Hand-over after the visit to the appliance importer.

They want a robot vacuum mop for small flats: a low, round floor robot that sucks up dust and wipes with a damp cloth in the same pass. Buyers have tile, laminate and wood floors, with crumbs, grit and pet hair. It goes into the cheap end of the range, so cost decides most arguments. Volume is 100,000 a year.

What they ask for:
- It goes under furniture with 85 mm of clearance. The rigid body is no more than 340 mm across.
- It weighs no more than 2.5 kg empty and carries 0.4 kg of dust and water together, with room for at least 150 ml of each.
- It runs for two hours on a charge at a mean draw of 18 W, from a 14.4 V battery, and recharges overnight.
- One filling of water lasts the whole run. Nothing may drip while it stands on the dock.
- It crosses square door sills 10 mm high with the cloth on.
- It doesn't drive down stairs. When it meets a chair leg ahead, it notices at a push of under 5 N.
- The user empties and fills it from above, without turning it over.

The dock already exists. It has an infrared beacon and two sprung contacts, 56 mm apart, that press up from below about 45 mm behind the robot's nose. Its adapter gives 19 V and 0.6 A, and its 5.5 × 2.1 mm plug must also fit the robot directly.

It must pass IEC 60335-2-2, and the battery IEC 62133.

The maker is a plastics moulder with a hand assembly line. The workers there don't fit or adjust parts, and the line will stock only two kinds of screw.

**Design reasoning**

**What the floor asks of the wheels**

I start with the sill, because it sizes the wheels and they size the height. A driven wheel of radius R climbs a square step h on its own grip if the friction is at least √(R² − (R − h)²)/(R − h). For 10 mm, a 50 mm wheel needs 1.33 and a 65 mm wheel 1.04. A 75 mm wheel needs 0.93, but it would take the body to about 84 mm, all of the height allowed. I take 65 × 16 mm with natural rubber tyres. The body comes to 74 mm high and 305 mm across, with 10 mm under the floor pan.

I budget 2.09 kg empty, so 2.49 kg or 24.4 N full. The wheels stand 10 mm behind the middle and the caster touches 109 mm ahead of it. I estimate the empty centre of mass at the middle. Full, the wheels carry about 93%, or 11.4 N each. Climbing 10 mm then takes 11.4 N × 23.5 mm = 0.27 N m per wheel.

Each wheel has a 370-size brushed motor of 5,300 rpm behind three spur stages, 4 × 4 × 3.75 = 60:1. That gives 88 rpm, or 0.3 m/s. The driver's 0.4 A limit allows 0.5 N m, and the rated torque is 0.12 N m. On the level I reckon on 2 N of drag in all, or 0.03 N m per wheel. At the limit the last mesh carries 0.5/0.0135 = 37 N on 5.5 mm of face at module 0.6. With a form factor of 0.3 that is about 37 MPa in a PA6 pinion. Moist PA6 yields at about 45 MPa, and at less when warm, so it needs a life test at the limit; if it fails, the current limit must come down or the face get wider. The 6 mm stainless axle runs in two bronze bushes.

The gear case is also the suspension arm, which saves a part. It swings down 22°, and the wheel drops 25 mm. A 12 N spring acts 36 mm above the pivot and the wheel lies 65 mm ahead of it, so the tyre is pressed down with 12 × 36/65 = 6.6 N. Empty, with the cloth taking its share, each wheel carries about 7.7 N, so the arms should rest on their upper stops. Their own weight takes up most of that 1 N margin, so this is to be tested. A lever switch reports a dropped wheel.

The nose has to get up first. A 16 mm caster roller can't climb 10 mm, so two runners beside it slope up at about 25° and lift the front.

**Where the heavy things go**

A bin drawn out at the rear is the familiar layout. With 0.4 kg centred 90 mm behind the axle, the moment backward is 36 kg mm against 2.09 × 10 = 21 forward, and the robot would sit on its tail. I put the bin in the middle, 1 mm behind the axle line, under a large lid that opens 95°. It lifts straight up, as the user wants.

Four 18650 cells of 3.2 Ah give 14.4 × 3.2 = 46 Wh. Cells of 2.6 Ah cost less and are no smaller, but once aged to 80% of their capacity they would last only 14.4 × 2.6 × 0.8/18 = 1.66 h. In one flat layer they need about 74 × 70 mm. Between the caster's socket and the suction duct there are 49 mm, and a 340 mm body would add only 17. Stacked two by two they take 70 × 37.5 mm, and the main board goes over them. The blower fills the rear.

**Sweeping, sucking and wiping**

A roller brush would do better on rugs, but it needs another motor, gearbox and bearings, and it winds up hair. These buyers have hard floors, so I use a plain suction slot, 60 × 9.5 mm, and two side brushes that sweep inward. Their tips reach to 7 mm from the centre line, well inside the slot's width. At 5 l/s the air rises at 0.005/(0.060 × 0.0095) = 9 m/s. The blower takes 18 W at full speed.

The brushes turn at 150 rpm, through 56:1 from 8,400 rpm motors. They share the pinion and both cluster gears with the wheels, so four gearboxes need only two different output gears. The rated 0.03 N m gives 0.38 N at the tips; whether that is enough is for a test.

Dust and water share one container. The dust chamber is in the middle, with water on both sides and under its floor: 2 × 28 × 80 × 42 mm plus a 2.5 mm layer, just under 0.2 l. A wick would be cheaper than a pump, but it keeps dripping on the dock. A peristaltic pump pinches its hose shut when it stops, and it meters up to 4 ml/min. A two-hour run allows a mean of about 1.6. A new pack runs for 2.56 h, or 154 minutes, so I set the mean to 1.2, which takes 1.2 × 154 = 185 ml.

The cloth trails behind the wheels and wipes over most of their tracks. Its bracket floats on two hooks, 4 mm up and 1.5 mm down, under two light springs. It presses on the floor with about 2 N. A 10 mm sill still lifts the tail by about 6 mm, and the sprung wheels then have to reach down for their grip.

**Feeling chairs and stairs**

The bumper wraps 172° of the front and slides 4 mm on two slotted tongues. One 2.3 N spring joins two bell cranks: 2.3 × 9.5/24 = 0.9 N at each tip, 1.8 N in all. The cranks' paddles enter light gates on the main board, so no switch has to be set. Infrared pairs behind the slats look ahead, and two receivers find the dock.

The front cliff sensor sits 136 mm ahead of the middle. With the caster swung forward, 18 mm are left to stop in: 0.3²/(2 × 0.018) = 2.5 m/s², or 6 N at full weight. That is about a third of the load left on the wheels with the cloth on, which rubber tyres can hold on a dry floor. The side sensors look 62 mm ahead of the wheels.

In reverse the wheel-drop switches aren't enough, as they trip once a wheel is already over the edge. So two more cliff sensors look down 71 mm behind the wheels and in line with them, between the cloth and the kerb. Stopping in that length takes only 0.3²/(2 × 0.071) = 0.6 m/s². The cloth's edge lies 4 mm from the middle of their beams, and light thrown back by it could hide a drop; that is to be tested. Their leads go to the key board, which is nearer than the main board and passes their signals on.

**Making 100,000 a year**

Nearly all of the structure is injection-moulded ABS, in straight-pull tools where I can manage it. Slides are kept mainly for the bumper's slots, the duct passages, the bin's windows and the hinge and pivot holes. The bin is clear PC, so that the level shows, and its floor is welded on by ultrasound. The gears are acetal and PA6, so that unlike plastics mesh; only the motor pinion is brass. The arm's pivot hole is cored with draft and drilled parallel in a jig, so that it bears at both ends. Gaskets are die-cut foam, and the charging plates are stamped phosphor bronze, nickel plated.

I buy the motors, blower, pump, battery pack, switches, bushes, pins and hose. A 3 A fuse covers the drives: fan 1.25 A, wheels 0.8, brushes 0.2, pump 0.1. The looms run to sockets along the main board's edges, many of them beside or over the wheel housings, with slack at the swinging motors and the bumper. The hoses stay lower than the main board.

Wheel modules, brush drives, caster, bumper and bin are built on the bench. Into the chassis go the caster, plates and sensors, then the drives, ducts, blower and pump, then the bumper and main board. The top closes with six screws from below. Battery, brushes and cloth go on last, and come off without opening the shell.

**Against the brief**

- Height and width: met, 74 mm high and 306 mm over the bumper's strip. The soft bristles reach about 42 mm further.
- Mass and load: met on the 2.09 kg budget, with 0.4 kg carried near the axle.
- Volumes: met for water, just under 200 ml. The dust chamber holds about 190 ml ahead of the filter, but its inlet is only 13.5 mm above the chamber's floor, with about 65 ml below it; how full it gets before suction falls is to be tested. If that is short of 150 ml, the inlet must become flatter and sit higher.
- Two hours: to be tested. A new pack gives 46.1/18 = 2.56 h on paper, with the fan at its middle setting. At 80% of its capacity it gives 14.4 × 3.2 × 0.8/18 = 2.05 h; that is only 2% to spare for losses, so an aged pack must be run down too. Full fan power shortens the run.
- Overnight charge: met, 3.2/0.59 = 5.4 h plus the taper.
- Water for a run, no drips: the flow is met, at a mean of 1.2 ml/min; dampness at that rate and drips are to be tested.
- 10 mm sill with the cloth on: not met where the sill is dusty or polished, otherwise to be tested. It needs friction of about 1, so a dusty or polished sill will stop it, and the floor pan stands no higher than the sill. The tyres need lugs that hook over the edge, and the body must ride higher on its wheels, for which the 85 mm leave room, while mouth, brushes, caster, cloth and charging plates keep their height over the floor. Both sizes have to be worked out and tested, and lugs may be louder on tile.
- Stairs: to be tested both ways. Forward, any delay eats into the 18 mm. In reverse there are 71 mm to stop in, but the rear sensors must still see a drop with the damp cloth beside them. These two sensors add cost.
- Push under 5 N: 1.8 N from the spring; friction is to be tested.
- Emptying and filling from above: met, as the bin lifts out under the open lid and has its fillers on top.
- Dock and plug: met, with plates 56 mm apart, flat over 8.6 × 11 mm, 46.7 mm behind the nose, and a 5.5 × 2.1 jack.
- Standards: to be tested.
- Two kinds of screw, no fitting: met, but there are 87 screws, which is a lot of line time.
- Cost: not costed; parts, tools and line time have to be priced before release.

I also accept that rugs get suction only, and that changing a side brush takes a screwdriver.

You won't yet find the lugged tyres with the higher ride in the model that follows. The sill holds up its release until they are drawn and tested. The rear stair sensors and the battery pack have to pass their own tests before release too.

design.py (build123d, millimetres) builds the pieces and their assembly, and ends with product, the parts list, where each made piece names the folder of its shop programs. Its other words: bodies: what moves as one, the first standing still; joins: how the copies of a body hold; joints: a tree, each at 0 in the pose drawn; stops: copies that meet at the end of a range; couples: gears, screws, belts and cables; followers: pushed along until they touch; rolls: how it runs on the floor; springs: their two ends; cables: drawn only; order: each copy with the way it comes from, and how far; show: about six seconds of the product at work; along: threaded on before the wire is fixed; limbs: a latch, tab or flap that bends as part of its piece; yearly: how many are made in a year; spec: the ratings, loads, sizes and flows of such a product; drives: what moves each axis; tools: tool points with their payload. Part 1 of 4:

FILE: design.py
"""Robot vacuum mop. The front is -y, the robot's left is +x, and the origin is on the floor under its middle."""

import math

from build123d import *


# Moulding and screws
DRAFT, SHORT_DRAFT = 0.6, 1
WALL = 2.5  # skin
THIN = 2  # inner housings
SCREW_L, PILOT, CLEAR, BOSS = 8, 2, 2.9, 5.6  # thread-forming screw 2.6 x 8
PILOT_DEPTH = 6.7
WASHER = 0.5
PRESS, PIN_PRESS = 0.05, 0.02
CHAMFER = 0.4

# Body
R, HEIGHT = 152.5, 74
SKIRT, SHOULDER, RIM = 18, 62, 70
R_SHOULDER, RIM_OUT, RIM_IN = 152, 147.6, 146
GROOVE = 65.5
BUMPER_END, SHELL_START = -11, -4
PLATE_R, STAGE_R, STAGE_Z, STAGE_X, STAGE_Y = 143, 130, 68.5, 72, 59  # top plate and its raised stage
CHEEK_Y = -32  # inner cheeks behind the bumper's gaps
SHELL_GATE = 0, 70  # stub of the sprue, under the deck

# Lid, deck and keys
LID_R, LID_FLAT, LID_EDGE, LID_FOOT = 139, 116, 69.5, 66.5
LID_UNDER = HEIGHT - WALL
SEAM, SEAM_GAP = 60, 0.8
LID_END, DECK_START = SEAM - SEAM_GAP / 2, SEAM + SEAM_GAP / 2
NOTCH_R, NOTCH_DEPTH, NOTCH_TILT = 22, 2.2, 28
HINGE_X, HINGE_Y, HINGE_Z, HINGE_PIN = 54, 73, 69.3, 4
NECK_W, NECK_T, NECK_FACE, NECK_BACK = 14, 4.2, 1, 3.3  # swan necks
MAGNET_Y = -121
PANEL_Y, PANEL_L, PANEL_W, KEY_PITCH = 99, 38, 16, 17
KEY_BOARD_Z, KEY_BOARD_W, KEY_BOARD_L, SMALL_BOARD_T = 58.3, 46, 42, 1  # on the fan duct, so that no lead goes to the top
KEY_SCREW_X, KEY_LEAD = 15, (30, 92)
TOUCH_D, TOUCH_WIRE = 8, 0.4

# Bumper
SLOTS, SLOT_Z, SLOT_PITCH, SLOT_H, SLOT_DEPTH = 5, 43, 3.6, 2, 1
SLOT_ANGLE, OPEN_ANGLE = 61, 49
STRIP_ANGLE, STRIP_TOP, STRIP_R = 73.5, 27.5, 153.7
LUG_R, LUG_ANGLES, LUG_H = 147.2, (-56, -30, 0, 30, 56), 6
WINDOW_ANGLE, WINDOW_Z0, WINDOW_Z1 = 52, 33.8, 53
TRAVEL = 4
TONGUE_X, TONGUE_Y, TONGUE_W, SLEEVE = 48, -119, 13, 5.4
TONGUE_TOP = STRIP_TOP + 2.9
EYE_Z, EYE_R0, EYE_R1, EYE_ANGLE, EYE_SCREW_R, EYE_SCREW_ANGLES = 36, 135.5, 147.4, 49.5, 140.5, (9.5, 40)  # sensor board
EYE_SOCKET, EYE_PITCH, EYE_CELL, HOOD_Z, HOOD_T = (141, 15.5), 23, 3, 46, 1.5  # five pairs, each part in a cell of the hood
CRANK_X, CRANK_Y, CRANK_Z, CRANK_T, CRANK_HUB = 59, -103, 38, 2.5, 6  # bumper arms
CRANK_TIP, CRANK_TAIL, CRANK_ELBOW, CRANK_EYE = (24, 1), (-1, 25), (0, -9.5), (-6, -9.5)
TIP_D, PADDLE_TOP, EYELET = 4.4, 52, 1.6
RETURN_D, RETURN_WIRE = 6, 0.5
GATE_X, GATE_Y, TRIP = 50, -78.8, 1.8  # light gates, and the travel that reaches their beams
SKID_ANGLE, SHOE_R, FINGER_R, FINGER_PLAY = 70, 139, 141.3, 0.3  # the bumper's ends slide between a skid on the kerb and a finger of the shell
STOP_ANGLES, STOP_RIBS, STOP_W, STOP_PLAY = (14, 52), (15, 12), 8, 0.2  # pads on the kerb: the strip meets them before the sensor board meets anything

# Chassis
FLOOR, BASE, KERB, BOSS_TOP = 10, 12.5, 22, 18.5
FLAT_R, SLOPE, KERB_R, LEDGE_R, LEDGE_Z = 136, 0.5, 146, 149.7, 17.8
TUBE_TOP = 52
BAY_X, BAY_Y, BAY_W, BAY_TOP, DOOR_SCREW_X, DOOR_CUP = 39, -73, 39.4, 51.4, 46, 14.3
PACK_L, PACK_W, PACK_X, PACK_PLUG = 70, 37.5, 3.1, (-37.9, -3, 21.5)  # 2 x 2 cells 18650
PACK_RIB_Y, PACK_EXIT_Y, PACK_EXIT_Z = -83.5, -89, 43.2
PACK_HATCH = 11, 6.4  # passes a JST XH plug of three poles, 9.8 x 5.7
WELL_X, WELL_Y0, WELL_Y1, WELL_TOP = 68.6, -34, 56, 65.8
GUIDE_X, GUIDE_PLAY, GUIDE_LEAD, BIN_KEY_Y, BIN_KEY_R = 63.2, 0.3, 12, -8, 4
ROCKER_X, ROCKER_Y, ROCKER_Z = -134.8, 9, 19.5
JACK_Y, JACK_Z, JACK_HOLE, JACK_WALL = 145.4, 32, 11, 3
SPEAKER, SPEAKER_D = (60, 106), 20
CONTACT_X, CONTACT_Y, CONTACT_Z, CONTACT_TOP, CONTACT_SIZE, CONTACT_T, CONTACT_SCREW = 28, -107, 10.1, 19.8, 11, 0.4, 11
CONTACT_BEND, CONTACT_FOOT, CONTACT_TAB, TAB_HOLE = 1.2, 14.5, 8, (1.5, 6)
CLIFFS, CLIFF_L, CLIFF_W, CLIFF_EAR, CLIFF_Z, CLIFF_LENS = ((136, 0), (133, 67), (133, -67), (138, 126), (138, -126)), 19.6, 8, 13.5, 21.2, 5.8
CLIFF_DEPTH, LENS_X, LENS_SEAT, LENS_L, LENS_W = 8.7, 4.5, -7.7, 7.2, 5.2
RUNNER_X, RUNNER_Y, RUNNER_Z, RUNNER_L, RUNNER_T, RUNNER_SEAT = 18.5, -114.5, 2.5, 39, 3, 1.2
VENT_ANGLES, VENT_R = [156 + 2.2 * k for k in range(7)], 138.4
BOARD_X, BOARD_Y0, BOARD_Y1, BOARD_Z, BOARD_T = 62, -114, -54, 56.5, 1.6
# The main board's sockets, each by its mouth and the way that it faces
SOCKETS = {
    **{name: ((BOARD_X, y), (1, 0)) for name, y in (("left brush", -61), ("left wheel", -73.75), ("keys", -91), ("left cliff", -103))},
    **{name: ((-BOARD_X, y), (-1, 0)) for name, y in (("right brush", -61), ("right wheel", -73.75), ("battery", -91), ("right cliff", -103))},
    **{name: ((x, BOARD_Y1), (0, 1)) for name, x in (("switch", -36.5), ("pump", -27), ("jack", -18), ("speaker", 25), ("fan", 35))},
    **{name: ((x, BOARD_Y0), (0, -1)) for name, x in (("front cliff", -5), ("plates", -16), ("bumper", 10))},
}

# Gears, shared by wheels and brushes; heights count from the motor's face
FINE, COARSE, SHIFT, BACKLASH = 0.5, 0.6, 0.4, 0.1
PINION_T, CLUSTER_T, WHEEL_GEAR_T, BRUSH_GEAR_T = 12, 48, 45, 42
STAGE = FINE * (PINION_T + CLUSTER_T) / 2
LAYERS = (2.8, 5.6), (6.9, 10.2), (11.1, 16.6)  # the gaps take end play, tilt and the scars of the gates
PINION_Z, PINION_L = 2.2, 4.4
CASE_H, CASE_WALL, END_PLAY, GEAR_PIN, GEAR_GATE = 17.5, 1.8, 0.2, 2, (8.5, 0)
MOTOR_HOLES, MOTOR_BOSS, MOTOR_SHAFT = 17, 6.4, 2

# Wheels and suspension
WHEEL_R, WHEEL_W, RIM_R, TRACK, AXLE_Y, TREADS = 32.5, 16, 28, 220, 10, 24
SEAT_X, TRAIN_TILT, NOSE_R, TAIL_R = 97.5, 5, 16.5, 14
PIVOT_Y, PIVOT_Z, PIVOT_D, PIVOT_BORE, DROP = 75, 20, 3, 3.1, 22
AXLE_D, AXLE_SQUARE, AXLE_TIP, FLAT_L, KNURL = 6, 4.6, 21, 8.2, (10.5, 16.5)
AXLE_THREAD, AXLE_HOLE = 5, 8  # M2.5
BUSH_D, BUSH_L = 9, 4
HOUSING_X0, HOUSING_X1, HOUSING_X2 = 71.6, 102, 123.5
HOUSING_Y0, HOUSING_Y1, HOUSING_Y2, HOUSING_TOP = -27.5, 46, 84, 62.6
SPRING_X, SPRING_Z, SPRING_D, SPRING_WIRE, ANCHOR_Y, HORN_Y = 81.5, 56, 8, 0.8, -20.3, 73
DROP_SWITCH, SWITCH_H, SWITCH_PEGS, SHELF_Y0, SHELF_Y1 = (92.9, 54, 52.7), 5.8, 6.5, 44, 59.3
LEVER_ROOT, LEVER_L, LEVER_ANGLE, PADDLE_Y, PADDLE_Z = (5.6, 5.3), 11.5, 15, 74.6, 60
HEEL_Y = 63
LANES, SWITCH_LANE = (74.4, 88.2, 91.8), 95.4  # looms over the housings' roofs

# Caster
CASTER_Y, CASTER_R, ROLLER_R, ROLLER_W, TRAIL = -113.5, 14, 8, 14, 4.5
FORK_Z, FORK_TOP, STEM_D, STEM_SEAT, STEM_TOP = 18, 24, 4, 33, 35.5
STEM_HEAD, RING_GROOVE, RING_D, RING_WIRE = (6.6, 1.3), (3.2, STEM_SEAT + END_PLAY, STEM_SEAT + END_PLAY + 0.6), 4.7, 0.45
CHEEK_T, ROLLER_PIN, ROLLER_PIN_L, THROAT = 3.2, 2, 18, 1.7
JAW_SLIT, JAW_ROOT = 1, 15.5

# Side brushes
BRUSH_X, BRUSH_Y, BRUSH_R, KNEE_R, BRUSH_ARMS = 86, -79, 79, 40, 2
BRUSH_ANGLES = -44, -145  # left, right
BRISTLES, BRISTLE_FAN, DROOP, LANDING_R = 9, 19, 9, 52
BRUSH_SEAT, DISH_Z, HUB_TOP, SQUARE, SHAFT_D = 37.5, 14, 13, 5, 7.2
BRUSH_EARS, BRUSH_CASE_SCREWS = [(0, -21), (20, 35), (-20, 35)], [(-15.5, -7), (0, 44.6)]

# Air and water
BIN_X, BIN_Y0, BIN_Y1, BIN_Z, BIN_TOP, DUST_X, DUST_Z = 68, -31, 53, 18, 64, 36, 24.5
INLET, INLET_Z, OUTLET, OUTLET_Z = (48, 14), 45, (56, 17), 48.5
STUD_X, STUD_Z, FLAP_ROOT = 15, 59, 3
COVER_X, COVER_Z, COVER_PIN_Y, COVER_PIN_Z, KNUCKLE_R, KNUCKLE_W = 42, 65.4, 53, 66.4, 2, 3.8
LATCH_W, LATCH_T, LATCH_FOOT, LATCH_TOP, LATCH_TAB, BARB_W, BARB_Z, BARB = 20, 1.3, 57.4, 71, 5, 8, 59.6, 1.1
DIRECTOR, DIRECTOR_INSET, VALVE_SEAT = 0.4, 1.3, 1
HANDLE_X, HANDLE_Y, HANDLE_Z, HANDLE_L, HANDLE_W, HANDLE_T, HANDLE_PIN = 36, 11, 69.4, 30, 4, 3.6, 1.5
FILLER, DRAIN, SPIGOT_TOP = (56, 11), (-44, 38), 20.6
FILTER_X, FILTER_Y, FILTER_T, FILTER_H, MESH_T = 35.2, 39.2, 9, 37.4, 0.3
FILTER_TAB, FILTER_KEY, FILTER_KEY_X = (24, 12), (6, 5), 18
MOUTH_X, MOUTH_Y, MOUTH_Z, DUCT_PLATE_X, DUCT_TOP = 32, -47.5, 7, 56, 56
LIP_Z, LIP_T, LIP_TOP, LIP_X, SKIRT_Z = 0.2, 1.5, 12.4, 19, 1.4
FOAM, THIN_FOAM, FOAM_WEB, FOAM_SEAT = 3, 2, 3.2, 1.05
FAN_Y, FAN_Z, FAN_H, FAN_R, FAN_INLET, FAN_EARS = 97, 14, 20, 33, 26, [(40, -8), (-28, 27)]
FAN_EAR_Z, FAN_POST = 19.8, 20.8
FAN_DUCT_Z, FAN_DUCT_TOP, FAN_DUCT_X, FAN_FLANGE_X = 36, 60, 30, 37
PUMP, PUMP_Z, PUMP_EARS, PUMP_IN, PUMP_OUT = (-51, 104), 28, [(-13, -12), (-13, 12)], (3, -9), (-4, 9)
HOSE_Z, SPIGOT_L, NOZZLE, NOZZLE_TOP = 14.8, 11, (-55, 70), 21
HOSE_D, HOSE_BORE, HOSE_GRIP, BARB_D, BARB_Y = 4, 2, 4, 2.8, -18
MOP_R, MOP_Y, MOP_Z, MOP_T, MOP_TOP, MOP_SAG = 133, 64, 2.4, 1.6, 6, 1.5
HOOK_X, HOOK_Y, HOOK_W, HOOK_Z = 75.5, 94, 6, 17
MOP_RAMP, MOP_RAMP_X, TAPE = 16, 30, (50, 25, 1)
MOP_SPRINGS, MOP_SPRING_D, MOP_SPRING_WIRE, MOP_SPRING_L = [(41, 101), (-38.5, 101)], 6, 0.4, 16


def polar(r, angle):
    """A point at an angle from straight ahead, positive to the robot's left."""
    return r * math.sin(math.radians(angle)), -r * math.cos(math.radians(angle))


def step(point, length, angle):
    return point[0] + length * math.cos(math.radians(angle)), point[1] + length * math.sin(math.radians(angle))


def bearing(a, b):
    return math.degrees(math.atan2(b[1] - a[1], b[0] - a[0]))


def pair(*points):
    """Each point on the left, then its mirror image on the right."""
    return [(side * x, y) for x, y in points for side in (1, -1)]


def shifted(points, by):
    return [(x + by[0], y + by[1]) for x, y in points]


def lean(height):
    """How far a drafted face leans over that height."""
    return height * math.tan(math.radians(DRAFT))


def wall_r(z):
    """Outer radius of the side wall at height z."""
    return R - (R - R_SHOULDER) * (z - SKIRT) / (SHOULDER - SKIRT)


# Places worked out from the sizes
TUBES = pair((30, -122), (133, -20), (93, 97))
BOARD_POSTS = pair((47.5, -59), (47.5, -100))
DECK_SCREWS = pair(*((HINGE_X + side * (NECK_W / 2 + 3.4), 65.8) for side in (1, -1)), (40, 118))
HOUSING_EARS = [(112, HOUSING_Y0 - 3.8), (HOUSING_X2 + 3.8, 30), (HOUSING_X0 - 3.8, 76)]
DUCT_EARS = pair((MOUTH_X + 3.8, -42))
FAN_DUCT_EARS = pair((35, 76))
DOOR_SCREWS = pair((DOOR_SCREW_X, BAY_Y))
KEY_SCREWS = pair((KEY_SCREW_X, PANEL_Y))
KEYS = [(0, PANEL_Y + side * KEY_PITCH / 2) for side in (-1, 1)]
LUGS = [polar(LUG_R, angle) for angle in LUG_ANGLES]
EYE_SCREWS = pair(*(polar(EYE_SCREW_R, angle) for angle in EYE_SCREW_ANGLES))
FILLERS = pair(FILLER)
RUNNERS = pair((RUNNER_X, RUNNER_Y))
BRUSHES = pair((BRUSH_X, BRUSH_Y))
FAN_POSTS = shifted(FAN_EARS, (0, FAN_Y))
TAPES = pair((42, MOP_Y + 28))
PACK_Z, PACK_LEAD = FLOOR + WALL, (PACK_X + PACK_PLUG[0], BAY_Y + PACK_PLUG[1])
BIN_Y = (BIN_Y0 + BIN_Y1) / 2
MOP_FLOAT, MOP_SPRING_Z = FLOOR - MOP_TOP, MOP_Z + MOP_T + TAPE[2]

# Gear trains, from the output to the motor. The wheel's is seen from inside the robot, with the axle at the origin.
WHEEL_FINAL, BRUSH_FINAL = (COARSE * (PINION_T + teeth) / 2 for teeth in (WHEEL_GEAR_T, BRUSH_GEAR_T))
WHEEL_TRAIN = [(0, 0), *(step((0, 0), WHEEL_FINAL + k * STAGE, TRAIN_TILT) for k in range(3))]
BRUSH_TRAIN = [(0, 0), step((0, 0), BRUSH_FINAL, 122)]
BRUSH_TRAIN.append(step(BRUSH_TRAIN[1], STAGE, 7))
BRUSH_TRAIN.append((0, BRUSH_TRAIN[2][1] + math.sqrt(STAGE**2 - BRUSH_TRAIN[2][0] ** 2)))
PIVOT = PIVOT_Y - AXLE_Y, PIVOT_Z - WHEEL_R
PIVOT_TUBE = SEAT_X - HOUSING_X1 + THIN + 0.35, SEAT_X - HOUSING_X0 - THIN - 0.35
HORN = HORN_Y - AXLE_Y, SPRING_Z - WHEEL_R
HEEL_DOWN = HEEL_Y - PIVOT_Y, BASE + BOSS / 2 - PIVOT_Z  # the heel lands on the floor pan at full drop
HEEL = step(PIVOT, math.hypot(*HEEL_DOWN), bearing((0, 0), HEEL_DOWN) - DROP)
CASE_SCREWS = [(-NOSE_R - 1.4, 0), (59.5, 13), HEEL]
WHEEL_Z = SEAT_X - TRACK / 2  # the tyre's middle, counted from the motor's face
AXLE_END = WHEEL_Z + THIN / 2

# The lid opens until its necks meet the deck's front edge.
NECK_IN = HINGE_Y - LID_END
DECK_EDGE = DECK_START - HINGE_Y, LID_UNDER - HINGE_Z
LID_OPEN = 90 - DRAFT + math.degrees(math.atan2(DECK_EDGE[1], -DECK_EDGE[0]) - math.asin(NECK_FACE / math.hypot(*DECK_EDGE)))

# The bin's cover opens until its heel meets the edge of the rear wall.
COVER_OPEN = 90 + math.degrees(math.atan2(COVER_PIN_Y - BIN_Y1 + lean(BIN_TOP - BIN_Z - THIN), COVER_PIN_Z - BIN_TOP))
LATCH_OPEN = 7

# Springs, as fitted; those that pull reach from the middle of one hook's wire to that of the other
SPRING_L = HORN_Y - ANCHOR_Y
RETURN_Y, RETURN_Z = CRANK_Y + CRANK_EYE[1], CRANK_Z + CRANK_T / 2
RETURN_L = 2 * (CRANK_X + CRANK_EYE[0]) - RETURN_WIRE / 2
TOUCH_Z = KEY_BOARD_Z + SMALL_BOARD_T
TOUCH_L = HEIGHT - THIN - TOUCH_Z

ALONG_Y = Plane((0, 0, 0), x_dir=(-1, 0, 0), z_dir=(0, 1, 0))


# Sketches


def discs(points, d):
    with BuildSketch() as sketch:
        with Locations(*points):
            Circle(d / 2)
    return sketch.sketch


def ring(outer, inner):
    return discs([(0, 0)], outer) - discs([(0, 0)], inner)


def rects(points, w, h, r=0, turn=0):
    with BuildSketch() as sketch:
        with Locations(*points):
            RectangleRounded(w, h, r, rotation=turn) if r else Rectangle(w, h, rotation=turn)
    return sketch.sketch


def rect(x0, x1, y0, y1, r=0):
    return rects([((x0 + x1) / 2, (y0 + y1) / 2)], abs(x1 - x0), abs(y1 - y0), r)


def racetrack(centre, length, width, turn=0):
    with BuildSketch() as sketch:
        with Locations(centre):
            SlotOverall(length, width, rotation=turn)
    return sketch.sketch


def outline(*corners):
    """A polygon; a third number rounds that corner."""
    with BuildSketch() as sketch:
        with BuildLine():
            Polyline(*(corner[:2] for corner in corners), close=True)
        make_face()
        for x, y, r in (corner for corner in corners if len(corner) == 3):
            fillet(sketch.vertices().sort_by_distance((x, y, 0))[0], r)
    return sketch.sketch


def symmetric(*corners):
    """A polygon from its right half."""
    return outline(*corners, *((-x, *rest) for x, *rest in reversed(corners)))


def belt(*circles):
    """The outline of a belt round circles (centre, radius), listed anticlockwise."""
    ways = [bearing(a, b) - math.degrees(math.acos((ra - rb) / math.dist(a, b))) for (a, ra), (b, rb) in zip(circles, circles[1:] + circles[:1])]
    with BuildSketch() as sketch:
        with BuildLine():
            for k, (centre, r) in enumerate(circles):
                onto, off = ways[k - 1], ways[k]
                ThreePointArc(step(centre, r, onto), step(centre, r, onto + (off - onto) % 360 / 2), step(centre, r, off))
                Line(step(centre, r, off), step(*circles[(k + 1) % len(circles)], off))
        make_face()
    return sketch.sketch


def sector(angle):
    """All that lies within that angle of straight ahead."""
    return outline((0, 0), *(polar(2 * R, angle * k / 2) for k in range(-2, 3)))


def both(sketch):
    """The sketch and its copy on the other side."""
    with BuildSketch() as twin:
        add(sketch.faces())
        mirror(about=Plane.YZ)
    return twin.sketch


def teeth(count, module, shift):
    """Involute teeth at 20 degrees, one of them on +x."""
    pitch, angle = module * count / 2, math.radians(20)
    base, tip, root = pitch * math.cos(angle), pitch + module * (1 + shift), pitch - module * (1.25 - shift)
    thick = module * (math.pi / 2 + 2 * shift * math.tan(angle) - BACKLASH)
    half = lambda r: math.degrees(thick / 2 / pitch + math.tan(angle) - angle - math.tan(roll := math.acos(min(1, base / r))) + roll)
    start, edges = base if base > root + 0.15 else root, []
    for middle in (360 * k / count for k in range(count)):
        rise, fall = ([step((0, 0), r, middle + side * half(r)) for r in (start, (start + tip) / 2, tip)] for side in (-1, 1))
        gap = [(start, half(start)), (root, half(start)), (root, 360 / count - half(start)), (start, 360 / count - half(start))]
        gap = [step((0, 0), r, middle + turn) for r, turn in (gap if start > root else gap[1:3])]
        edges += [Edge.make_three_point_arc(*rise), Edge.make_line(rise[-1], fall[-1]), Edge.make_three_point_arc(*fall[::-1]), *map(Edge.make_line, gap, gap[1:])]
    return Face(Wire(edges))


# Features: each works on the part that is being built


def drawn(sketch, z0, z1, draft=DRAFT, plane=Plane.XY):
    """The solids of a sketch drawn from z0 to z1, narrowing by the draft on the way."""
    way, solids = plane.z_dir * math.copysign(1, z1 - z0), []
    for face in sketch.faces():
        solid = extrude(plane.offset(z0) * face, amount=abs(z1 - z0), dir=way, mode=Mode.PRIVATE).solid()
        sides = [side for side in solid.faces() if abs(side.normal_at().dot(way)) < 0.5]
        solids.append(solid.draft(sides, Plane(plane.offset(z0).origin, z_dir=way), draft) if draft else solid)
    return solids


def pad(sketch, z0, z1, draft=DRAFT, plane=Plane.XY):
    add(drawn(sketch, z0, z1, draft, plane))


def pocket(sketch, z0, z1, draft=DRAFT, plane=Plane.XY):
    add(drawn(sketch, z0, z1, draft, plane), mode=Mode.SUBTRACT)


def trim(sketch, z0, z1, draft=DRAFT, plane=Plane.XY):
    add(drawn(sketch, z0, z1, draft, plane), mode=Mode.INTERSECT)


def holes(points, d, z0, z1, plane=Plane.XY):
    pocket(discs(points, d), z0, z1, 0, plane)


def pilots(points, mouth, floor):
    """Holes for thread-forming screws."""
    pocket(discs(points, PILOT + 0.06), mouth, floor, 0.7)


def bush_seat(mouth, floor):
    """A seat on the z axis, with a lead-in."""
    r, lead = (BUSH_D - PRESS) / 2, mouth + math.copysign(1.1, floor - mouth)
    turned(outline((0, mouth), (r + 0.3, mouth), (r, lead), (r, floor), (0, floor)), mode=Mode.SUBTRACT)


def turned(profile, at=((0, 0),), mode=Mode.ADD):
    """A profile of (radius, height) turned about upright axes."""
    body = revolve(Plane.XZ * profile, Axis.Z, mode=Mode.PRIVATE)
    add([Pos(*point) * body for point in at], mode=mode)


def swept(profile, angle, mode=Mode.ADD):
    """A profile of (radius, height) turned through that angle to each side of straight ahead."""
    revolve(Plane.XZ.rotated((0, 0, -90 - angle)) * profile, Axis.Z, 2 * angle, mode=mode)


def bosses(points, root, top, depth=PILOT_DEPTH):
    pad(discs(points, BOSS + 2 * lean(abs(top - root))), root, top, 0.7)
    pilots(points, top, top - math.copysign(depth, top - root))


def posts(points, top, d=6.4, shoulder=None):
    """Tall screw posts, cored from below. With a shoulder, the upper end is a sleeve that something runs on."""
    depth = SCREW_L + 0.3 if shoulder else PILOT_DEPTH + 0.3
    pad(discs(points, d + 2 * lean(top - BASE)), BASE - 1, shoulder or top)
    if shoulder:
        turned(outline((0, shoulder), (SLEEVE / 2, shoulder), (SLEEVE / 2 - 0.07, top - 0.4), (SLEEVE / 2 - 0.4, top), (0, top)), points)
    pilots(points, top, top - depth)
    pocket(discs(points, d - 3.2 + 2 * lean(top - BASE)), FLOOR - 1, top - depth - 1.5)


def cap_ears(points):
    """Ears that drop over chassis bosses, and so find their place."""
    pad(discs(points, BOSS + 4), BASE, BOSS_TOP + THIN)
    pocket(discs(points, BOSS + 0.7), BASE, BOSS_TOP)
    holes(points, CLEAR, BOSS_TOP, BOSS_TOP + THIN)


# Chassis


def pan():
    """Half the section of the floor pan with its kerb, before its edge is bevelled."""
    inner, flat = KERB_R - THIN, FLAT_R - 0.6
    return outline((0, FLOOR), (KERB_R, FLOOR), (KERB_R, LEDGE_Z), (KERB_R - 0.1, KERB), (inner + 0.1, KERB), (inner, BASE + (inner - flat) * SLOPE), (flat, BASE), (0, BASE))


def cliff_place(radius, angle):
    return Pos(*polar(radius, angle)) * Rot(0, 0, angle)


def cliff_screws():
    return [step(polar(radius, angle), side * CLIFF_EAR, angle) for radius, angle in CLIFFS for side in (1, -1)]


def hose_hatch():
    return rects([(DRAIN[0], WELL_Y1 + 1)], 5.5, 6)


def lead_hatch():
    """The pack's plug passes through the bay's roof, and its lead lies in a notch of the end wall."""
    roof = BAY_TOP + THIN
    return drawn(rects([(0.5 + PACK_HATCH[0] / 2 - BAY_X, PACK_EXIT_Y)], *PACK_HATCH), BAY_TOP, roof, 0) + drawn(rects([(-BAY_X - 1, PACK_EXIT_Y)], 4, 3.2), PACK_EXIT_Z - 4, roof, -DRAFT)


def ramp_room(more):
    return rects(pair((MOP_RAMP_X, MOP_Y - MOP_RAMP / 2)), THIN + 1.6 + 2 * more, MOP_RAMP + 4 + 2 * more)


def wheel_well():
    """The opening for the tyre, and beside it for the gear case as it drops."""
    x0, x1, x2, y0, y1 = HOUSING_X0 + 2.6, HOUSING_X1 - 3, HOUSING_X2 - 2.6, HOUSING_Y0 + 3, HOUSING_Y1 - 2.4
    return outline((x0, -13, 2), (x1, -13), (x1, y0, 2), (x2, y0, 2), (x2, y1, 2), (x1, y1), (x1, HEEL_Y - 8, 2), (x0, HEEL_Y - 8, 2))


def cliff_windows():
    return Sketch([cliff_place(*cliff) * rects([(0, 0)], CLIFF_L + 0.4, CLIFF_W + 0.4, 1.4) for cliff in CLIFFS])


def vents():
    return both(Sketch([racetrack(polar(VENT_R, angle), 8.6, 3, angle + 90) for angle in VENT_ANGLES]))


def make_chassis():
    """All of it lies under the skin."""
    bay = lambda more: rects([(0, BAY_Y)], 2 * (BAY_X + more), BAY_W + 2 * more, 2 + more)
    door_ears = lambda more: racetrack((0, BAY_Y), 2 * (DOOR_SCREW_X + 5 + more), 10 + 2 * more)
    caster = [(0, CASTER_Y)]
    with BuildPart() as part:
        # Floor pan: it stands back to give the bumper room, and at the rear a ledge centres the shell
        turned(pan())
        pad(ring(2 * LEDGE_R, 2 * KERB_R - THIN) & rect(-R, R, SHELL_START, R), LEDGE_Z, LEDGE_Z + WALL, 0)

        # The bumper's stops, each with a rib behind the kerb; the outer pair ends its turn when it is struck at one side
        for angle, rib in zip(STOP_ANGLES, STOP_RIBS):
            back, face = KERB_R - THIN / 2, STRIP_R - WALL - TRAVEL * math.cos(math.radians(angle)) - STOP_PLAY
            pad(both(rects([polar((back + face) / 2, angle)], STOP_W, face - back, turn=angle)), LEDGE_Z, KERB)
            pad(both(rects([polar(back - rib / 2, angle)], 1.6, rib, turn=angle)), BASE - 1, KERB)

        # Bin well, open for the two ducts and the lid's necks; the bin stands on ribs between tapered guides, and a key lets it in one way only
        with BuildPart():
            pad(rect(-WELL_X - 2.4, WELL_X + 2.4, WELL_Y0 - 2.4, WELL_Y1 + 2.4, 5), BASE, WELL_TOP, 0.55)
            pocket(rect(-WELL_X, WELL_X, WELL_Y0, WELL_Y1, 2.6), BASE, WELL_TOP, -0.55)
            pocket(rects([(0, WELL_Y0)], 2 * DUCT_PLATE_X + 0.5, 10), BASE, WELL_TOP, -DRAFT)
            pocket(rects([(0, WELL_Y1)], 2 * FAN_FLANGE_X + 0.5, 10), FAN_DUCT_Z - 3.2, WELL_TOP, -DRAFT)
            pocket(rects([(0, WELL_Y1)], 2 * HINGE_X + NECK_W + 2, 10), 53, WELL_TOP, -DRAFT)
        pad(rects(pair((25, BIN_Y), (58, BIN_Y)), 1.6, BIN_Y1 - BIN_Y0 - 10), BASE, BIN_Z)
        with BuildPart():
            for wall, face, way in ((WELL_Y0, BIN_Y0, 1), (WELL_Y1, BIN_Y1, -1)):
                back, edge = wall - way * 1.5, face - way * GUIDE_PLAY
                pad(outline((back, BASE), (edge, BASE), (edge - way * 0.4, WELL_TOP - GUIDE_LEAD), (wall - way * 0.7, WELL_TOP), (back, WELL_TOP)), -WELL_X, WELL_X, 0, Plane.YZ)
            trim(rects(pair((GUIDE_X, BIN_Y)), 2.2, 100), BASE, WELL_TOP, 0.5)
        pad(rect(BIN_X - BIN_KEY_R + 0.8, WELL_X + 1.5, BIN_KEY_Y - 1.3, BIN_KEY_Y + 1.3), BASE, WELL_TOP, 0.5)

        # Posts for the main board, the fan and its duct, the bumper's tongues and its arms
        posts(BOARD_POSTS, BOARD_Z)
        posts(FAN_POSTS, FAN_POST, 9, BOSS_TOP)
        posts(FAN_DUCT_EARS, FAN_DUCT_Z)
        posts(pair((TONGUE_X, TONGUE_Y)), TONGUE_TOP, 8, STRIP_TOP)
        posts(pair((CRANK_X, CRANK_Y)), CRANK_Z + CRANK_HUB + 0.3, 8, CRANK_Z)

        # Housings that open downward: battery bay, caster socket, brush dishes, switch recess, screw tubes, room for the mop's springs and ramps
        with BuildPart():
            pad(bay(THIN), BASE - 1, BAY_TOP + THIN)
            pad(door_ears(THIN), BASE - 1, DOOR_CUP + THIN)
            pad(discs(DOOR_SCREWS, BOSS), DOOR_CUP, DOOR_CUP + PILOT_DEPTH + 1.5)
            pad(discs(caster, 2 * (CASTER_R + 0.9 + THIN)), BASE - 1, FORK_TOP + 0.5 + THIN)
            pad(discs(caster, STEM_D + 4.4), FORK_TOP + 1, STEM_SEAT)
            pad(rects(caster, 1.6, 2 * CASTER_R + 4), FORK_TOP + 1, STEM_SEAT - 2)
            pad(discs(MOP_SPRINGS, MOP_SPRING_D + 4.4), BASE - 1, MOP_SPRING_Z + MOP_SPRING_L + 1.5)
            pad(ramp_room(1.6), BASE - 1, FLOOR + MOP_FLOAT + THIN)
            turned(outline((0, BASE - 1), (23.5, BASE - 1), (14, DISH_Z + THIN), (0, DISH_Z + THIN)), BRUSHES)
            pad(rects([(ROCKER_X, ROCKER_Y)], 20.2, 26, 4), BASE - 1, ROCKER_Z + THIN)
            pad(discs(TUBES, 11), BASE - 1, TUBE_TOP + 1.5)
            pocket(discs(TUBES, BOSS + 1.1), TUBE_TOP + 1.5, TUBE_TOP, 10)

        # Jack bracket, speaker ring, hook kerbs, water nozzle, the bumper's skids, keepers for the pivot pins, and the bosses of all that is screwed to the floor
        with BuildPart():
            pad(rect(-8, 8, JACK_Y - JACK_WALL - lean(12), JACK_Y + lean(12)), JACK_Z - 17, JACK_Z + 8)
            pocket(outline((-4.1, JACK_Z - 4.1, 4), (4.1, JACK_Z - 4.1, 4), (4.3, JACK_Z + 9), (-4.3, JACK_Z + 9)), JACK_Y - JACK_WALL - 1, JACK_Y + 1, 0, ALONG_Y)
            pad(discs([SPEAKER], SPEAKER_D + 3.4) - discs([SPEAKER], SPEAKER_D + 0.2), BASE, BASE + 3)
            pad(rects(pair((HOOK_X - 1.2, HOOK_Y)), 6.4, HOOK_W + 3.8), BASE - 1, HOOK_Z - MOP_SAG)
            turned(outline((0, BASE), (2, BASE), (1.9, 16), (1.35, 16), (1.25, NOZZLE_TOP - 1), (1.1, NOZZLE_TOP), (0, NOZZLE_TOP)), [NOZZLE])
            pad(rects(pair((TONGUE_X, TONGUE_Y - 6.6)), 1.6, 6), BASE - 1, STRIP_TOP)
            pad(both(rects([polar(KERB_R - THIN / 2, SKID_ANGLE + 1)], 6, 1.6, turn=SKID_ANGLE + 1)), KERB - 1, STRIP_TOP - THIN - 0.1)
            pad(rects(pair((HOUSING_X1 + 1.1, PIVOT_Y)), 1.6, 4), BASE - 1, PIVOT_Z + 2.5)
            bosses(pair(*HOUSING_EARS) + DUCT_EARS + shifted(PUMP_EARS, PUMP), BASE - 1, BOSS_TOP)
            bosses([ear for centre in BRUSHES for ear in shifted(BRUSH_EARS, centre)], BASE - 1, BRUSH_SEAT - CASE_H)
            bosses(cliff_screws(), BASE - 1, CLIFF_Z, 6.2)
            bosses(pair((CONTACT_X + CONTACT_SCREW, CONTACT_Y)), BASE - 1, CONTACT_TOP, SCREW_L + 0.2)

        # The hollows from below, less the battery's rib and the caster's collar; the bevel that climbs sills
        with BuildPart(mode=Mode.SUBTRACT):
            pad(bay(0), FLOOR, BAY_TOP)
            pad(door_ears(0), FLOOR, DOOR_CUP)
            pocket(rects([(PACK_X - PACK_L / 2 - 4.5, PACK_RIB_Y)], 8, 2), BAY_TOP + 0.5, PACK_Z + 8)
            pad(discs(caster, 2 * (CASTER_R + 0.9)), FLOOR, FORK_TOP + 0.5)
            pocket(discs(caster, STEM_D + 4), FORK_TOP + 0.5, FORK_TOP)
            turned(outline((0, FLOOR), (20, FLOOR), (13, DISH_Z), (0, DISH_Z)), BRUSHES)
            pad(rects([(ROCKER_X, ROCKER_Y)], 16.2, 22.2, 1), FLOOR, ROCKER_Z)
            pad(discs(TUBES, 7.2), FLOOR, TUBE_TOP - THIN)
            pad(rects(pair((HOOK_X - 1.2, HOOK_Y)), 3.1, HOOK_W + 0.6), FLOOR, HOOK_Z)
            pad(hose_hatch(), FLOOR, HOSE_Z + 2.7, 3)
            pad(discs(MOP_SPRINGS, MOP_SPRING_D + 1), FLOOR, MOP_SPRING_Z + MOP_SPRING_L)
            pad(ramp_room(0), FLOOR, FLOOR + MOP_FLOAT + 0.4)
            pad(rects(RUNNERS, RUNNER_T + 0.15, RUNNER_L + 0.2), FLOOR, FLOOR + RUNNER_SEAT, 0)
        turned(outline((FLAT_R, FLOOR), (LEDGE_R, FLOOR), (LEDGE_R, FLOOR + (LEDGE_R - FLAT_R) * SLOPE)), mode=Mode.SUBTRACT)

        # Openings
        with BuildPart(mode=Mode.SUBTRACT):
            pad(both(wheel_well()), FLOOR, BASE, 0)
            pad(rect(-MOUTH_X - 0.3, MOUTH_X + 0.3, MOUTH_Y - 0.2, WELL_Y0 + 1.8), FLOOR, BASE, 0)
            pad(rects(pair((CONTACT_X, CONTACT_Y)), CONTACT_SIZE + 2, CONTACT_SIZE + 0.6), FLOOR, BASE, 0)
            pad(rects([(ROCKER_X, ROCKER_Y)], 12.7 - PRESS, 19 - PRESS), ROCKER_Z, ROCKER_Z + THIN, 0)  # cut-out for a 21 x 15 rocker
            add(lead_hatch())
            turned(outline((0, FORK_TOP), (STEM_D / 2 + 0.6, FORK_TOP), (STEM_D / 2, FORK_TOP + 1.2), (STEM_D / 2, STEM_SEAT - 0.3), (STEM_D / 2 + 0.25, STEM_SEAT), (0, STEM_SEAT)), caster)  # lead-ins for the grip ring
            pad(cliff_windows() + vents(), FLOOR, BOSS_TOP, 0)
            for points, d, z0, z1 in (([SPEAKER, *(step(SPEAKER, 5, 60 * k) for k in range(6))], 2, FLOOR, BASE), (BRUSHES, SHAFT_D + 3.8, DISH_Z, DISH_Z + THIN),
                                      ([DRAIN], 4.1, FLOOR, BASE), ([NOZZLE], 1.2, FLOOR, NOZZLE_TOP), (caster, STEM_D + 0.2, FORK_TOP, STEM_SEAT),
                                      (TUBES, CLEAR, TUBE_TOP - THIN, TUBE_TOP), (DOOR_SCREWS, PILOT, DOOR_CUP, DOOR_CUP + PILOT_DEPTH)):
                pad(discs(points, d), z0, z1, 0)
    return part.part


def make_runner():
    """Two of them lift the nose over a sill on a shallow slope, beside the caster. It lies on its side.."""
    with BuildPart() as part:
        pad(symmetric((3, RUNNER_Z, 8), (RUNNER_L / 2, FLOOR + 0.3), (RUNNER_L / 2, FLOOR + RUNNER_SEAT)), 0, RUNNER_T, 0)
    return part.part


def make_battery_door():
    with BuildPart() as part:
        pad(rects([(0, 0)], 2 * BAY_X - 0.6, BAY_W - 0.6, 2), FLOOR, PACK_Z, 0)
        pad(both(rect(BAY_X - 0.5, DOOR_SCREW_X, -4.5, 4.5)), FLOOR, DOOR_CUP)
        cups = pair((DOOR_SCREW_X, 0))
        pad(discs(cups, 9.4), FLOOR, DOOR_CUP)
        pocket(discs(cups, 5.8), FLOOR, DOOR_CUP - THIN)
        holes(cups, CLEAR, FLOOR, DOOR_CUP)
    return part.part


# Skin


def rim_body():
    """The outside of bumper and shell: wall, chamfer, rim and groove."""
    return outline((0, SKIRT), (R, SKIRT), (R_SHOULDER, SHOULDER, 4), (RIM_OUT, RIM, 1), (RIM_IN + 0.1, RIM, 0.4), (RIM_IN, GROOVE), (0, GROOVE))


def rim_room(*roof):
    return outline((0, SKIRT), (R - WALL, SKIRT), (wall_r(SHOULDER - 0.6) - WALL, SHOULDER - 0.6), *roof, (0, roof[-1][1]))


def stage(inset):
    """The raised middle of the top plate, which clears wheels, looms and main board; it stays low under the keys."""
    low, high, edge = GROOVE - inset, STAGE_Z - inset, inset / 3
    with BuildPart() as part:
        turned(outline((0, low), (STAGE_R + 4 - edge, low), (STAGE_R - edge, high), (0, high)))
        pocket(rect(4 - edge - STAGE_X, STAGE_X - 4 + edge, STAGE_Y + 4 - edge, R), low, high, -math.degrees(math.atan(4 / (high - low))))
    return part.part


def shell_body():
    with BuildPart() as part:
        turned(rim_body())
        trim(rect(-2 * R, 2 * R, SHELL_START, 2 * R), SKIRT, RIM)
        pad(discs([(0, 0)], 2 * (PLATE_R + lean(GROOVE - SKIRT))), SKIRT, GROOVE)
        add(stage(0))
    return part.part


def latch_room():
    return rects([(0, WELL_Y0)], LATCH_W + 3, 2 * LATCH_TAB + 2, 1)


def make_upper_shell():
    under = GROOVE - WALL
    with BuildPart() as part:
        add(shell_body())
        with BuildPart(mode=Mode.SUBTRACT):
            turned(rim_room((R_SHOULDER - WALL - 1.1, under)))
            trim(rect(-2 * R, 2 * R, SHELL_START + WALL, 2 * R), SKIRT, under)
        pocket(discs([(0, 0)], 2 * (PLATE_R - WALL + lean(GROOVE - SKIRT))), SKIRT, under)
        add(stage(WALL), mode=Mode.SUBTRACT)
        # Open at the front, but for the cheeks behind the bumper's gaps; the cheeks clear the chassis' kerb
        pocket(rect(-R, R, -R, CHEEK_Y), SKIRT, under)
        pocket(discs([(0, 0)], 2 * (R - WALL)), SKIRT, KERB + 0.3, math.degrees(math.atan((R - R_SHOULDER) / (SHOULDER - SKIRT))))

        # Screw bosses, hinge saddles, magnet seat, and the fingers that keep the bumper's ends and the drop switches down
        pad(discs(TUBES[:2], BOSS + 0.5), STAGE_Z - 1, TUBE_TOP)
        pad(discs(TUBES[2:], BOSS + 0.5), GROOVE, TUBE_TOP)
        pilots(TUBES[:2], TUBE_TOP, STAGE_Z - WALL)
        pilots(TUBES[2:], TUBE_TOP, under)
        saddles = pair(*((HINGE_X + side * (NECK_W / 2 + 1.9), HINGE_Y) for side in (1, -1)))
        pad(rects(saddles, 3, HINGE_PIN + 3.6), GROOVE, LID_UNDER - 0.1)
        r, reach = HINGE_PIN / 2, HINGE_X + NECK_W / 2 + 4
        pocket(outline((HINGE_Y - r - 0.1, HINGE_Z - r, r), (HINGE_Y + r + 0.1, HINGE_Z - r, r), (HINGE_Y + r + 0.2, HEIGHT), (HINGE_Y - r - 0.2, HEIGHT)), -reach, reach, 0, Plane.YZ)
        pad(discs([(0, MAGNET_Y)], 9.4), STAGE_Z - 1, STAGE_Z - 4.6)
        holes([(0, MAGNET_Y)], 6.1, STAGE_Z, STAGE_Z - 3.1)
        pad(discs([SHELL_GATE], 4.6), GROOVE, LID_UNDER - 0.1, 1)
        pad(both(rects([polar(FINGER_R, SKID_ANGLE + 1)], 7, 2.6, turn=SKID_ANGLE + 1)), GROOVE - 1, STRIP_TOP + FINGER_PLAY, 0.7)
        pad(rects(pair((DROP_SWITCH[0] + 4.4, DROP_SWITCH[1] + 2)), 1.5, 4), STAGE_Z - 1, DROP_SWITCH[2] + SWITCH_H + 0.1, SHORT_DRAFT)

        # Bin opening, slots for the lid's necks, holes
        pocket(rect(-WELL_X - 0.6, WELL_X + 0.6, WELL_Y0 - 0.6, WELL_Y1 + 0.8, 3) + latch_room(), under, STAGE_Z, 0)
        pocket(rects(pair((HINGE_X, HINGE_Y - 7.5)), NECK_W + 0.8, 23), under, STAGE_Z, 0)
        holes(DECK_SCREWS, CLEAR, under, GROOVE)
        holes(KEYS, TOUCH_D + 3.4, under, GROOVE)
        holes([(0, JACK_Z)], JACK_HOLE, JACK_Y, R, ALONG_Y)
    return part.part


def dome(inset=0):
    """Half the section of the disc that lid and deck make, or with inset of the room under it."""
    radius = ((LID_R - LID_FLAT) ** 2 + (HEIGHT - LID_EDGE) ** 2) / (2 * (HEIGHT - LID_EDGE)) - inset
    top, edge = HEIGHT - inset, LID_R - inset
    brow = edge, top - radius + math.sqrt(radius**2 - (edge - LID_FLAT) ** 2)
    with BuildSketch() as sketch:
        with BuildLine():
            Polyline((LID_FLAT, top), (0, top), (0, LID_FOOT), (edge + 0.1, LID_FOOT), brow)
            TangentArc((LID_FLAT, top), brow, tangent=(1, 0))
        make_face()
        if not inset:
            fillet(sketch.vertices().sort_by_distance((*brow, 0))[0], 0.8)
    return sketch.sketch


def scoop(more=0):
    """The finger notch: a round groove that rises from the lid's front edge."""
    across = Plane((0, -LID_R, LID_EDGE - NOTCH_DEPTH), x_dir=(1, 0, 0), z_dir=(0, *step((0, 0), 1, NOTCH_TILT)))
    return drawn(discs([(0, -NOTCH_R)], 2 * (NOTCH_R + more)), -10, 20, 0, across)


def neck_top():
    """The line along the inside of a swan neck, from the lid's edge to the pin."""
    heel = step((HINGE_Y, HINGE_Z), NECK_IN, 270 - math.degrees(math.asin(NECK_FACE / NECK_IN)) - DRAFT)
    return (LID_END, HINGE_Z), step((HINGE_Y, HINGE_Z), NECK_IN, 225), heel, (HINGE_Y - NECK_FACE + lean(1.6), HINGE_Z + 1.6)


def neck_places():
    return rects(pair((HINGE_X, HINGE_Y)), NECK_W, 50)


def swan_neck():
    start, middle, heel, top = neck_top()
    outer, back = NECK_IN + NECK_T, HINGE_Y + NECK_BACK
    foot = back - 0.2, HINGE_Z - math.sqrt(outer**2 - (back - 0.2 - HINGE_Y) ** 2)
    with BuildSketch() as sketch:
        with BuildLine():
            ThreePointArc(start, middle, heel)
            Polyline(heel, top, (back, top[1]), foot)
            ThreePointArc(foot, step((HINGE_Y, HINGE_Z), outer, 225), (HINGE_Y - outer, HINGE_Z))
            Polyline((HINGE_Y - outer, HINGE_Z), (HINGE_Y - outer - 1.5, LID_UNDER), (LID_END, LID_UNDER), start)
        make_face()
    return sketch.sketch


def make_lid():
    with BuildPart() as part:
        turned(dome())
        with BuildPart(mode=Mode.SUBTRACT):
            turned(dome(WALL))
            add(scoop(THIN), mode=Mode.SUBTRACT)
        add(scoop(), mode=Mode.SUBTRACT)
        trim(rect(-R, R, -R, LID_END), GROOVE, HEIGHT, 0)
        # Ribs, and the magnet's boss on which the lid rests
        pad(rect(-78.6, 78.6, -80, 52) - rect(-77.4, 77.4, -78.8, 52), LID_UNDER, STAGE_Z + 0.7)
        pad(rect(-78, 78, -45, -43.8), LID_UNDER, STAGE_Z + 0.7)
        pad(rects(pair(*((HINGE_X + side * (NECK_W / 2 - 1.5), 6.5) for side in (1, -1))), 1.4, 102), LID_UNDER, STAGE_Z + 0.7)
        pad(discs([(0, MAGNET_Y)], 9), LID_UNDER + 0.5, STAGE_Z)
        holes([(0, MAGNET_Y)], 6.1, STAGE_Z, STAGE_Z + 3.1)
        # Swan necks with their pins
        with BuildPart():
            pad(swan_neck(), -2 * HINGE_X, 2 * HINGE_X, 0, Plane.YZ)
            trim(neck_places(), LID_UNDER, 50)
        for x in (HINGE_X, -HINGE_X):
            for side in (1, -1):
                pad(discs([(HINGE_Y, HINGE_Z)], HINGE_PIN), x + side * (NECK_W / 2 - 0.1), x + side * (NECK_W / 2 + 3.4), 0, Plane.YZ)
    return part.part


def make_rear_deck():
    with BuildPart() as part:
        turned(dome())
        turned(dome(WALL), mode=Mode.SUBTRACT)
        trim(outline((DECK_START, GROOVE), (R, GROOVE), (R, HEIGHT + 1), (DECK_START + 1.6, HEIGHT + 1), (DECK_START + 0.5, HEIGHT - 0.4), (DECK_START, HEIGHT - 1.6)), -R, R, 0, Plane.YZ)
        pocket(racetrack((0, PANEL_Y), PANEL_L + 3.6, PANEL_W + 3.6, 90), LID_UNDER - 1, LID_UNDER, 0)
        pocket(racetrack((0, PANEL_Y), PANEL_L, PANEL_W, 90), LID_UNDER, HEIGHT, 0)
        bosses(DECK_SCREWS, LID_UNDER + 0.5, GROOVE, 6.5)
        holes([SHELL_GATE], 6, LID_UNDER, LID_UNDER + 0.4)  # room for the scar of the shell's gate
    return part.part


def make_key_panel():
    """Two touch keys under one tinted pane."""
    with BuildPart() as part:
        pad(racetrack((0, 0), PANEL_L - 0.3, PANEL_W - 0.3, 90), LID_UNDER, HEIGHT)
        fillet(part.edges().group_by(Axis.Z)[-1], 0.4)
        pad(racetrack((0, 0), PANEL_L + 3, PANEL_W + 3, 90), LID_UNDER, LID_UNDER - 1.4)
        pocket(racetrack((0, 0), PANEL_L - 4, PANEL_W - 4, 90), LID_UNDER - 1.4, HEIGHT - THIN)
        pad(discs([(0, side * (PANEL_L / 2 - 0.2)) for side in (1, -1)], 2.4), LID_UNDER - 1, GROOVE)
    return part.part

def bumper_body():
    with BuildPart() as part:
        turned(rim_body())
        trim(rect(-2 * R, 2 * R, -2 * R, BUMPER_END), SKIRT, RIM)
    return part.part


def slot_section(depth, height):
    """The five slots between the slats, each opening outward."""
    levels = [SLOT_Z + SLOT_PITCH * (k - (SLOTS - 1) / 2) for k in range(SLOTS)]
    flare = lambda r: height / 2 + (r - R) * 0.05
    return Sketch([outline(*((r, z + side * flare(r)) for r, side in ((wall_r(z) - depth, -1), (R + 1, -1), (R + 1, 1), (wall_r(z) - depth, 1)))).face() for z in levels])


def tongue_slots():
    return Sketch([racetrack((x, y - TRAVEL / 2), SLEEVE + TRAVEL, SLEEVE + 0.3, 90) for x, y in pair((TONGUE_X, TONGUE_Y))])


def make_bumper():
    with BuildPart() as part:
        add(bumper_body())
        turned(rim_room((RIM_IN + 1.4, GROOVE + 0.3), (RIM_IN - 1, GROOVE + 0.7)), mode=Mode.SUBTRACT)
        swept(slot_section(SLOT_DEPTH, SLOT_H), SLOT_ANGLE, Mode.SUBTRACT)
        swept(slot_section(WALL + 0.5, SLOT_H - 0.1), OPEN_ANGLE, Mode.SUBTRACT)
        # Guide tongues, lugs for the strip, and pads for the arms level with the tongues
        with BuildPart():
            pad(rects(pair((TONGUE_X, STRIP_TOP)), TONGUE_W, 5.6), -R, TONGUE_Y + 6, plane=ALONG_Y)
            for x, y in LUGS:
                pad(rects([(-x, STRIP_TOP)], BOSS, 2 * LUG_H + 0.4), y - 14, y + 2.8, plane=ALONG_Y)
            tip_x, tip_y = CRANK_X + CRANK_TIP[0], CRANK_Y + CRANK_TIP[1]
            pad(rects(pair((tip_x, STRIP_TOP)), 6, 6), -R, tip_y - TIP_D / 2, plane=ALONG_Y)
            trim(discs([(0, 0)], 2 * (R - WALL + 0.3)), STRIP_TOP, SHOULDER, 0.65)
        pocket(tongue_slots(), STRIP_TOP, TONGUE_TOP, 0)
        pilots(LUGS, STRIP_TOP, STRIP_TOP + LUG_H + 1)
        pocket(sector(STRIP_ANGLE + 0.1), SKIRT, STRIP_TOP)
    return part.part


def make_bumper_strip():
    under, inner = STRIP_TOP - THIN, STRIP_R - WALL
    with BuildPart() as part:
        turned(outline((LUG_R, under), (inner - 0.1, under), (inner + 0.1, SKIRT), (STRIP_R - 0.25, SKIRT, 1), (STRIP_R, under), (STRIP_R - 0.05, STRIP_TOP, 1), (LUG_R, STRIP_TOP)))
        trim(sector(STRIP_ANGLE), STRIP_TOP, SKIRT)
        # Screw tabs, two shoes that slide on the chassis' skids, and four posts for the sensor board
        pad(discs(LUGS, 7), under, STRIP_TOP, 0)
        pad(both(rects([polar((SHOE_R + KERB_R + 3.5) / 2, SKID_ANGLE)], 15, KERB_R + 3.5 - SHOE_R, 1, SKID_ANGLE)), under, STRIP_TOP, 0)
        for angle in EYE_SCREW_ANGLES:
            pad(both(belt((polar(EYE_SCREW_R, angle), 3.2), (polar(LUG_R + 1, angle), 3))), under, STRIP_TOP, 0)
        bosses(EYE_SCREWS, STRIP_TOP, EYE_Z, SCREW_L + 0.3)
        holes(LUGS, CLEAR, under, STRIP_TOP)
    return part.part


def make_infrared_window():
    """The dark pane behind the slats."""
    low, high = (wall_r(z) - WALL - 0.08 for z in (WINDOW_Z0, WINDOW_Z1))
    with BuildPart() as part:
        turned(outline((low - 1.9, WINDOW_Z0), (low, WINDOW_Z0), (high, WINDOW_Z1), (low - 1.7, WINDOW_Z1)))
        trim(sector(WINDOW_ANGLE), WINDOW_Z0, WINDOW_Z1)
    return part.part


def eye_cells():
    dock = EYE_CELL * 0.6
    eyes = [(k * EYE_PITCH + EYE_CELL / 2, k * EYE_PITCH - EYE_CELL / 2) if k else (2 * dock + EYE_CELL / 2, -2 * dock - EYE_CELL / 2) for k in range(2, -3, -1)]
    return (dock, -dock), eyes


def make_sensor_hood():
    """A black comb behind the pane: no emitter shines into a receiver, and its middle fin parts the dock's beacon into left and right.."""
    foot, top, (dock, eyes) = EYE_Z + SMALL_BOARD_T, HOOD_Z + HOOD_T, eye_cells()
    fins = {0, *(round(angle + side * EYE_CELL / 2, 2) for eye in eyes for angle in eye for side in (1, -1))}
    with BuildPart() as part:
        pad(ring(2 * EYE_R1, 2 * EYE_R0) & sector(EYE_ANGLE), HOOD_Z, top, 0)
        pad(Sketch([rects([polar((EYE_R0 + EYE_R1) / 2, angle)], 1.3, EYE_R1 - EYE_R0 - 0.2, turn=angle) for angle in sorted(fins)]), HOOD_Z, foot)
        pad(discs(EYE_SCREWS, BOSS + 2.8), HOOD_Z, foot)
        pocket(discs(EYE_SCREWS, BOSS + 0.2), top, foot + HOOD_T)
        holes(EYE_SCREWS, CLEAR, foot, top)
        pocket(rects([polar(*EYE_SOCKET)], 15, 6, 1, EYE_SOCKET[1]), HOOD_Z, top, 0)
    return part.part


def make_left_bumper_arm():
    """A bell crank: its tip reaches down to push the bumper out, its paddle enters a light gate, and its eye takes the spring's hook.."""
    foot = STRIP_TOP + 0.5 - CRANK_Z
    with BuildPart() as part:
        for end, r in ((CRANK_TIP, TIP_D / 2 + 0.5), (CRANK_TAIL, 2.2), (CRANK_ELBOW, 2.6)):
            pad(belt(((0, 0), 4), (end, r)), 0, CRANK_T, 0)
        pad(belt((CRANK_ELBOW, 2.2), (CRANK_EYE, 2.1)), 0, CRANK_T, 0)
        holes([CRANK_EYE], EYELET, 0, CRANK_T)
        pad(rect(GATE_X + TRIP - CRANK_X, CRANK_TAIL[0] + 1.7, CRANK_TAIL[1] - 0.9, CRANK_TAIL[1] + 0.9), 0, PADDLE_TOP - CRANK_Z)
        pad(discs([(0, 0)], 9.4), 0, CRANK_HUB)
        pad(discs([CRANK_TIP], TIP_D + 2 * lean(-foot - 1.5)), 0, foot)
        pocket(discs([CRANK_TIP], 2), CRANK_T, -5)
        pocket(discs([(0, 0)], SLEEVE + 0.3), 0, CRANK_HUB)
    return part.part


def make_right_bumper_arm():
    with BuildPart() as part:
        add(mirror(make_left_bumper_arm(), about=Plane.YZ, mode=Mode.PRIVATE))
    return part.part


# Gears and gear cases


def make_pinion():
    with BuildPart() as part:
        pad(teeth(PINION_T, FINE, SHIFT), 0, PINION_L, 0)
        holes([(0, 0)], MOTOR_SHAFT, 0, PINION_L)
    return part.part


def cluster(layer, module, top):
    """A wheel with a pinion on its face; the web is thinned from the pinion's side."""
    width = layer[1] - layer[0]
    with BuildPart() as part:
        pad(teeth(CLUSTER_T, FINE, -SHIFT), 0, width, 0)
        pocket(discs([(0, 0)], FINE * CLUSTER_T - 5) - discs([(0, 0)], 9.6), width, 1.8, 5)
        pad(teeth(PINION_T, module, SHIFT), width, top - layer[0], 0)
        holes([(0, 0)], GEAR_PIN + 0.15, 0, top - layer[0])
    return part.part


def make_first_cluster():
    return cluster(LAYERS[0], FINE, LAYERS[1][1] + 0.2)


def make_second_cluster():
    return cluster(LAYERS[1], COARSE, LAYERS[2][1] + 0.5)


def output_teeth(count, hub):
    low, high = LAYERS[2]
    pad(teeth(count, COARSE, -SHIFT), low, high, 0)
    web = discs([(0, 0)], COARSE * count - 5.4) - discs([(0, 0)], hub)
    pocket(web, low, low + 1.7, 5)
    pocket(web, high, high - 1.7, 5)


def make_wheel_gear():
    with BuildPart() as part:
        output_teeth(WHEEL_GEAR_T, BUSH_D + 0.4)
        pad(discs([(0, 0)], BUSH_D), LAYERS[2][0], THIN + END_PLAY, SHORT_DRAFT)
        pad(discs([(0, 0)], BUSH_D), LAYERS[2][1], CASE_H - 0.3 - END_PLAY)
        pad(discs([GEAR_GATE], 2), LAYERS[2][0] + 2, CASE_H - 0.3 - END_PLAY)  # stub of the gate, clear of the thrust face
        holes([(0, 0)], AXLE_D - PRESS, 0, CASE_H)
        pocket(discs([(0, 0)], AXLE_D + 0.05), LAYERS[2][0], 0, -SHORT_DRAFT)
    return part.part


def make_brush_gear():
    """The output gear with its shaft, whose square end takes the brush."""
    shoulder = BRUSH_SEAT - HUB_TOP
    with BuildPart() as part:
        output_teeth(BRUSH_GEAR_T, 9.4)
        pad(discs([(0, 0)], 3.8), LAYERS[2][0], 7)
        pad(discs([(0, 0)], SHAFT_D), LAYERS[2][1], shoulder)
        pad(rects([(0, 0)], SQUARE, SQUARE, 0.6), shoulder, shoulder + SQUARE)
        chamfer(part.edges().group_by(Axis.Z)[-1], 0.3)
        pilots([(0, 0)], shoulder + SQUARE, LAYERS[2][1] - 1)
    return part.part


def motor_screws(train):
    return [step(train[3], side * MOTOR_HOLES / 2, bearing(train[2], train[3]) + 90) for side in (1, -1)]


def motor_seat(train):
    """The floor of a gear case: seats for the two pins, and the motor's holes."""
    for centre, layer in zip(train[1:3], LAYERS[1::-1]):
        pad(discs([centre], 4.6), THIN, layer[0] - END_PLAY)
    holes(train[1:3], GEAR_PIN - PIN_PRESS, 1, CASE_H)
    holes(train[3:], MOTOR_BOSS + 0.1, 0, THIN)
    holes(motor_screws(train), 2.8, 0, THIN)
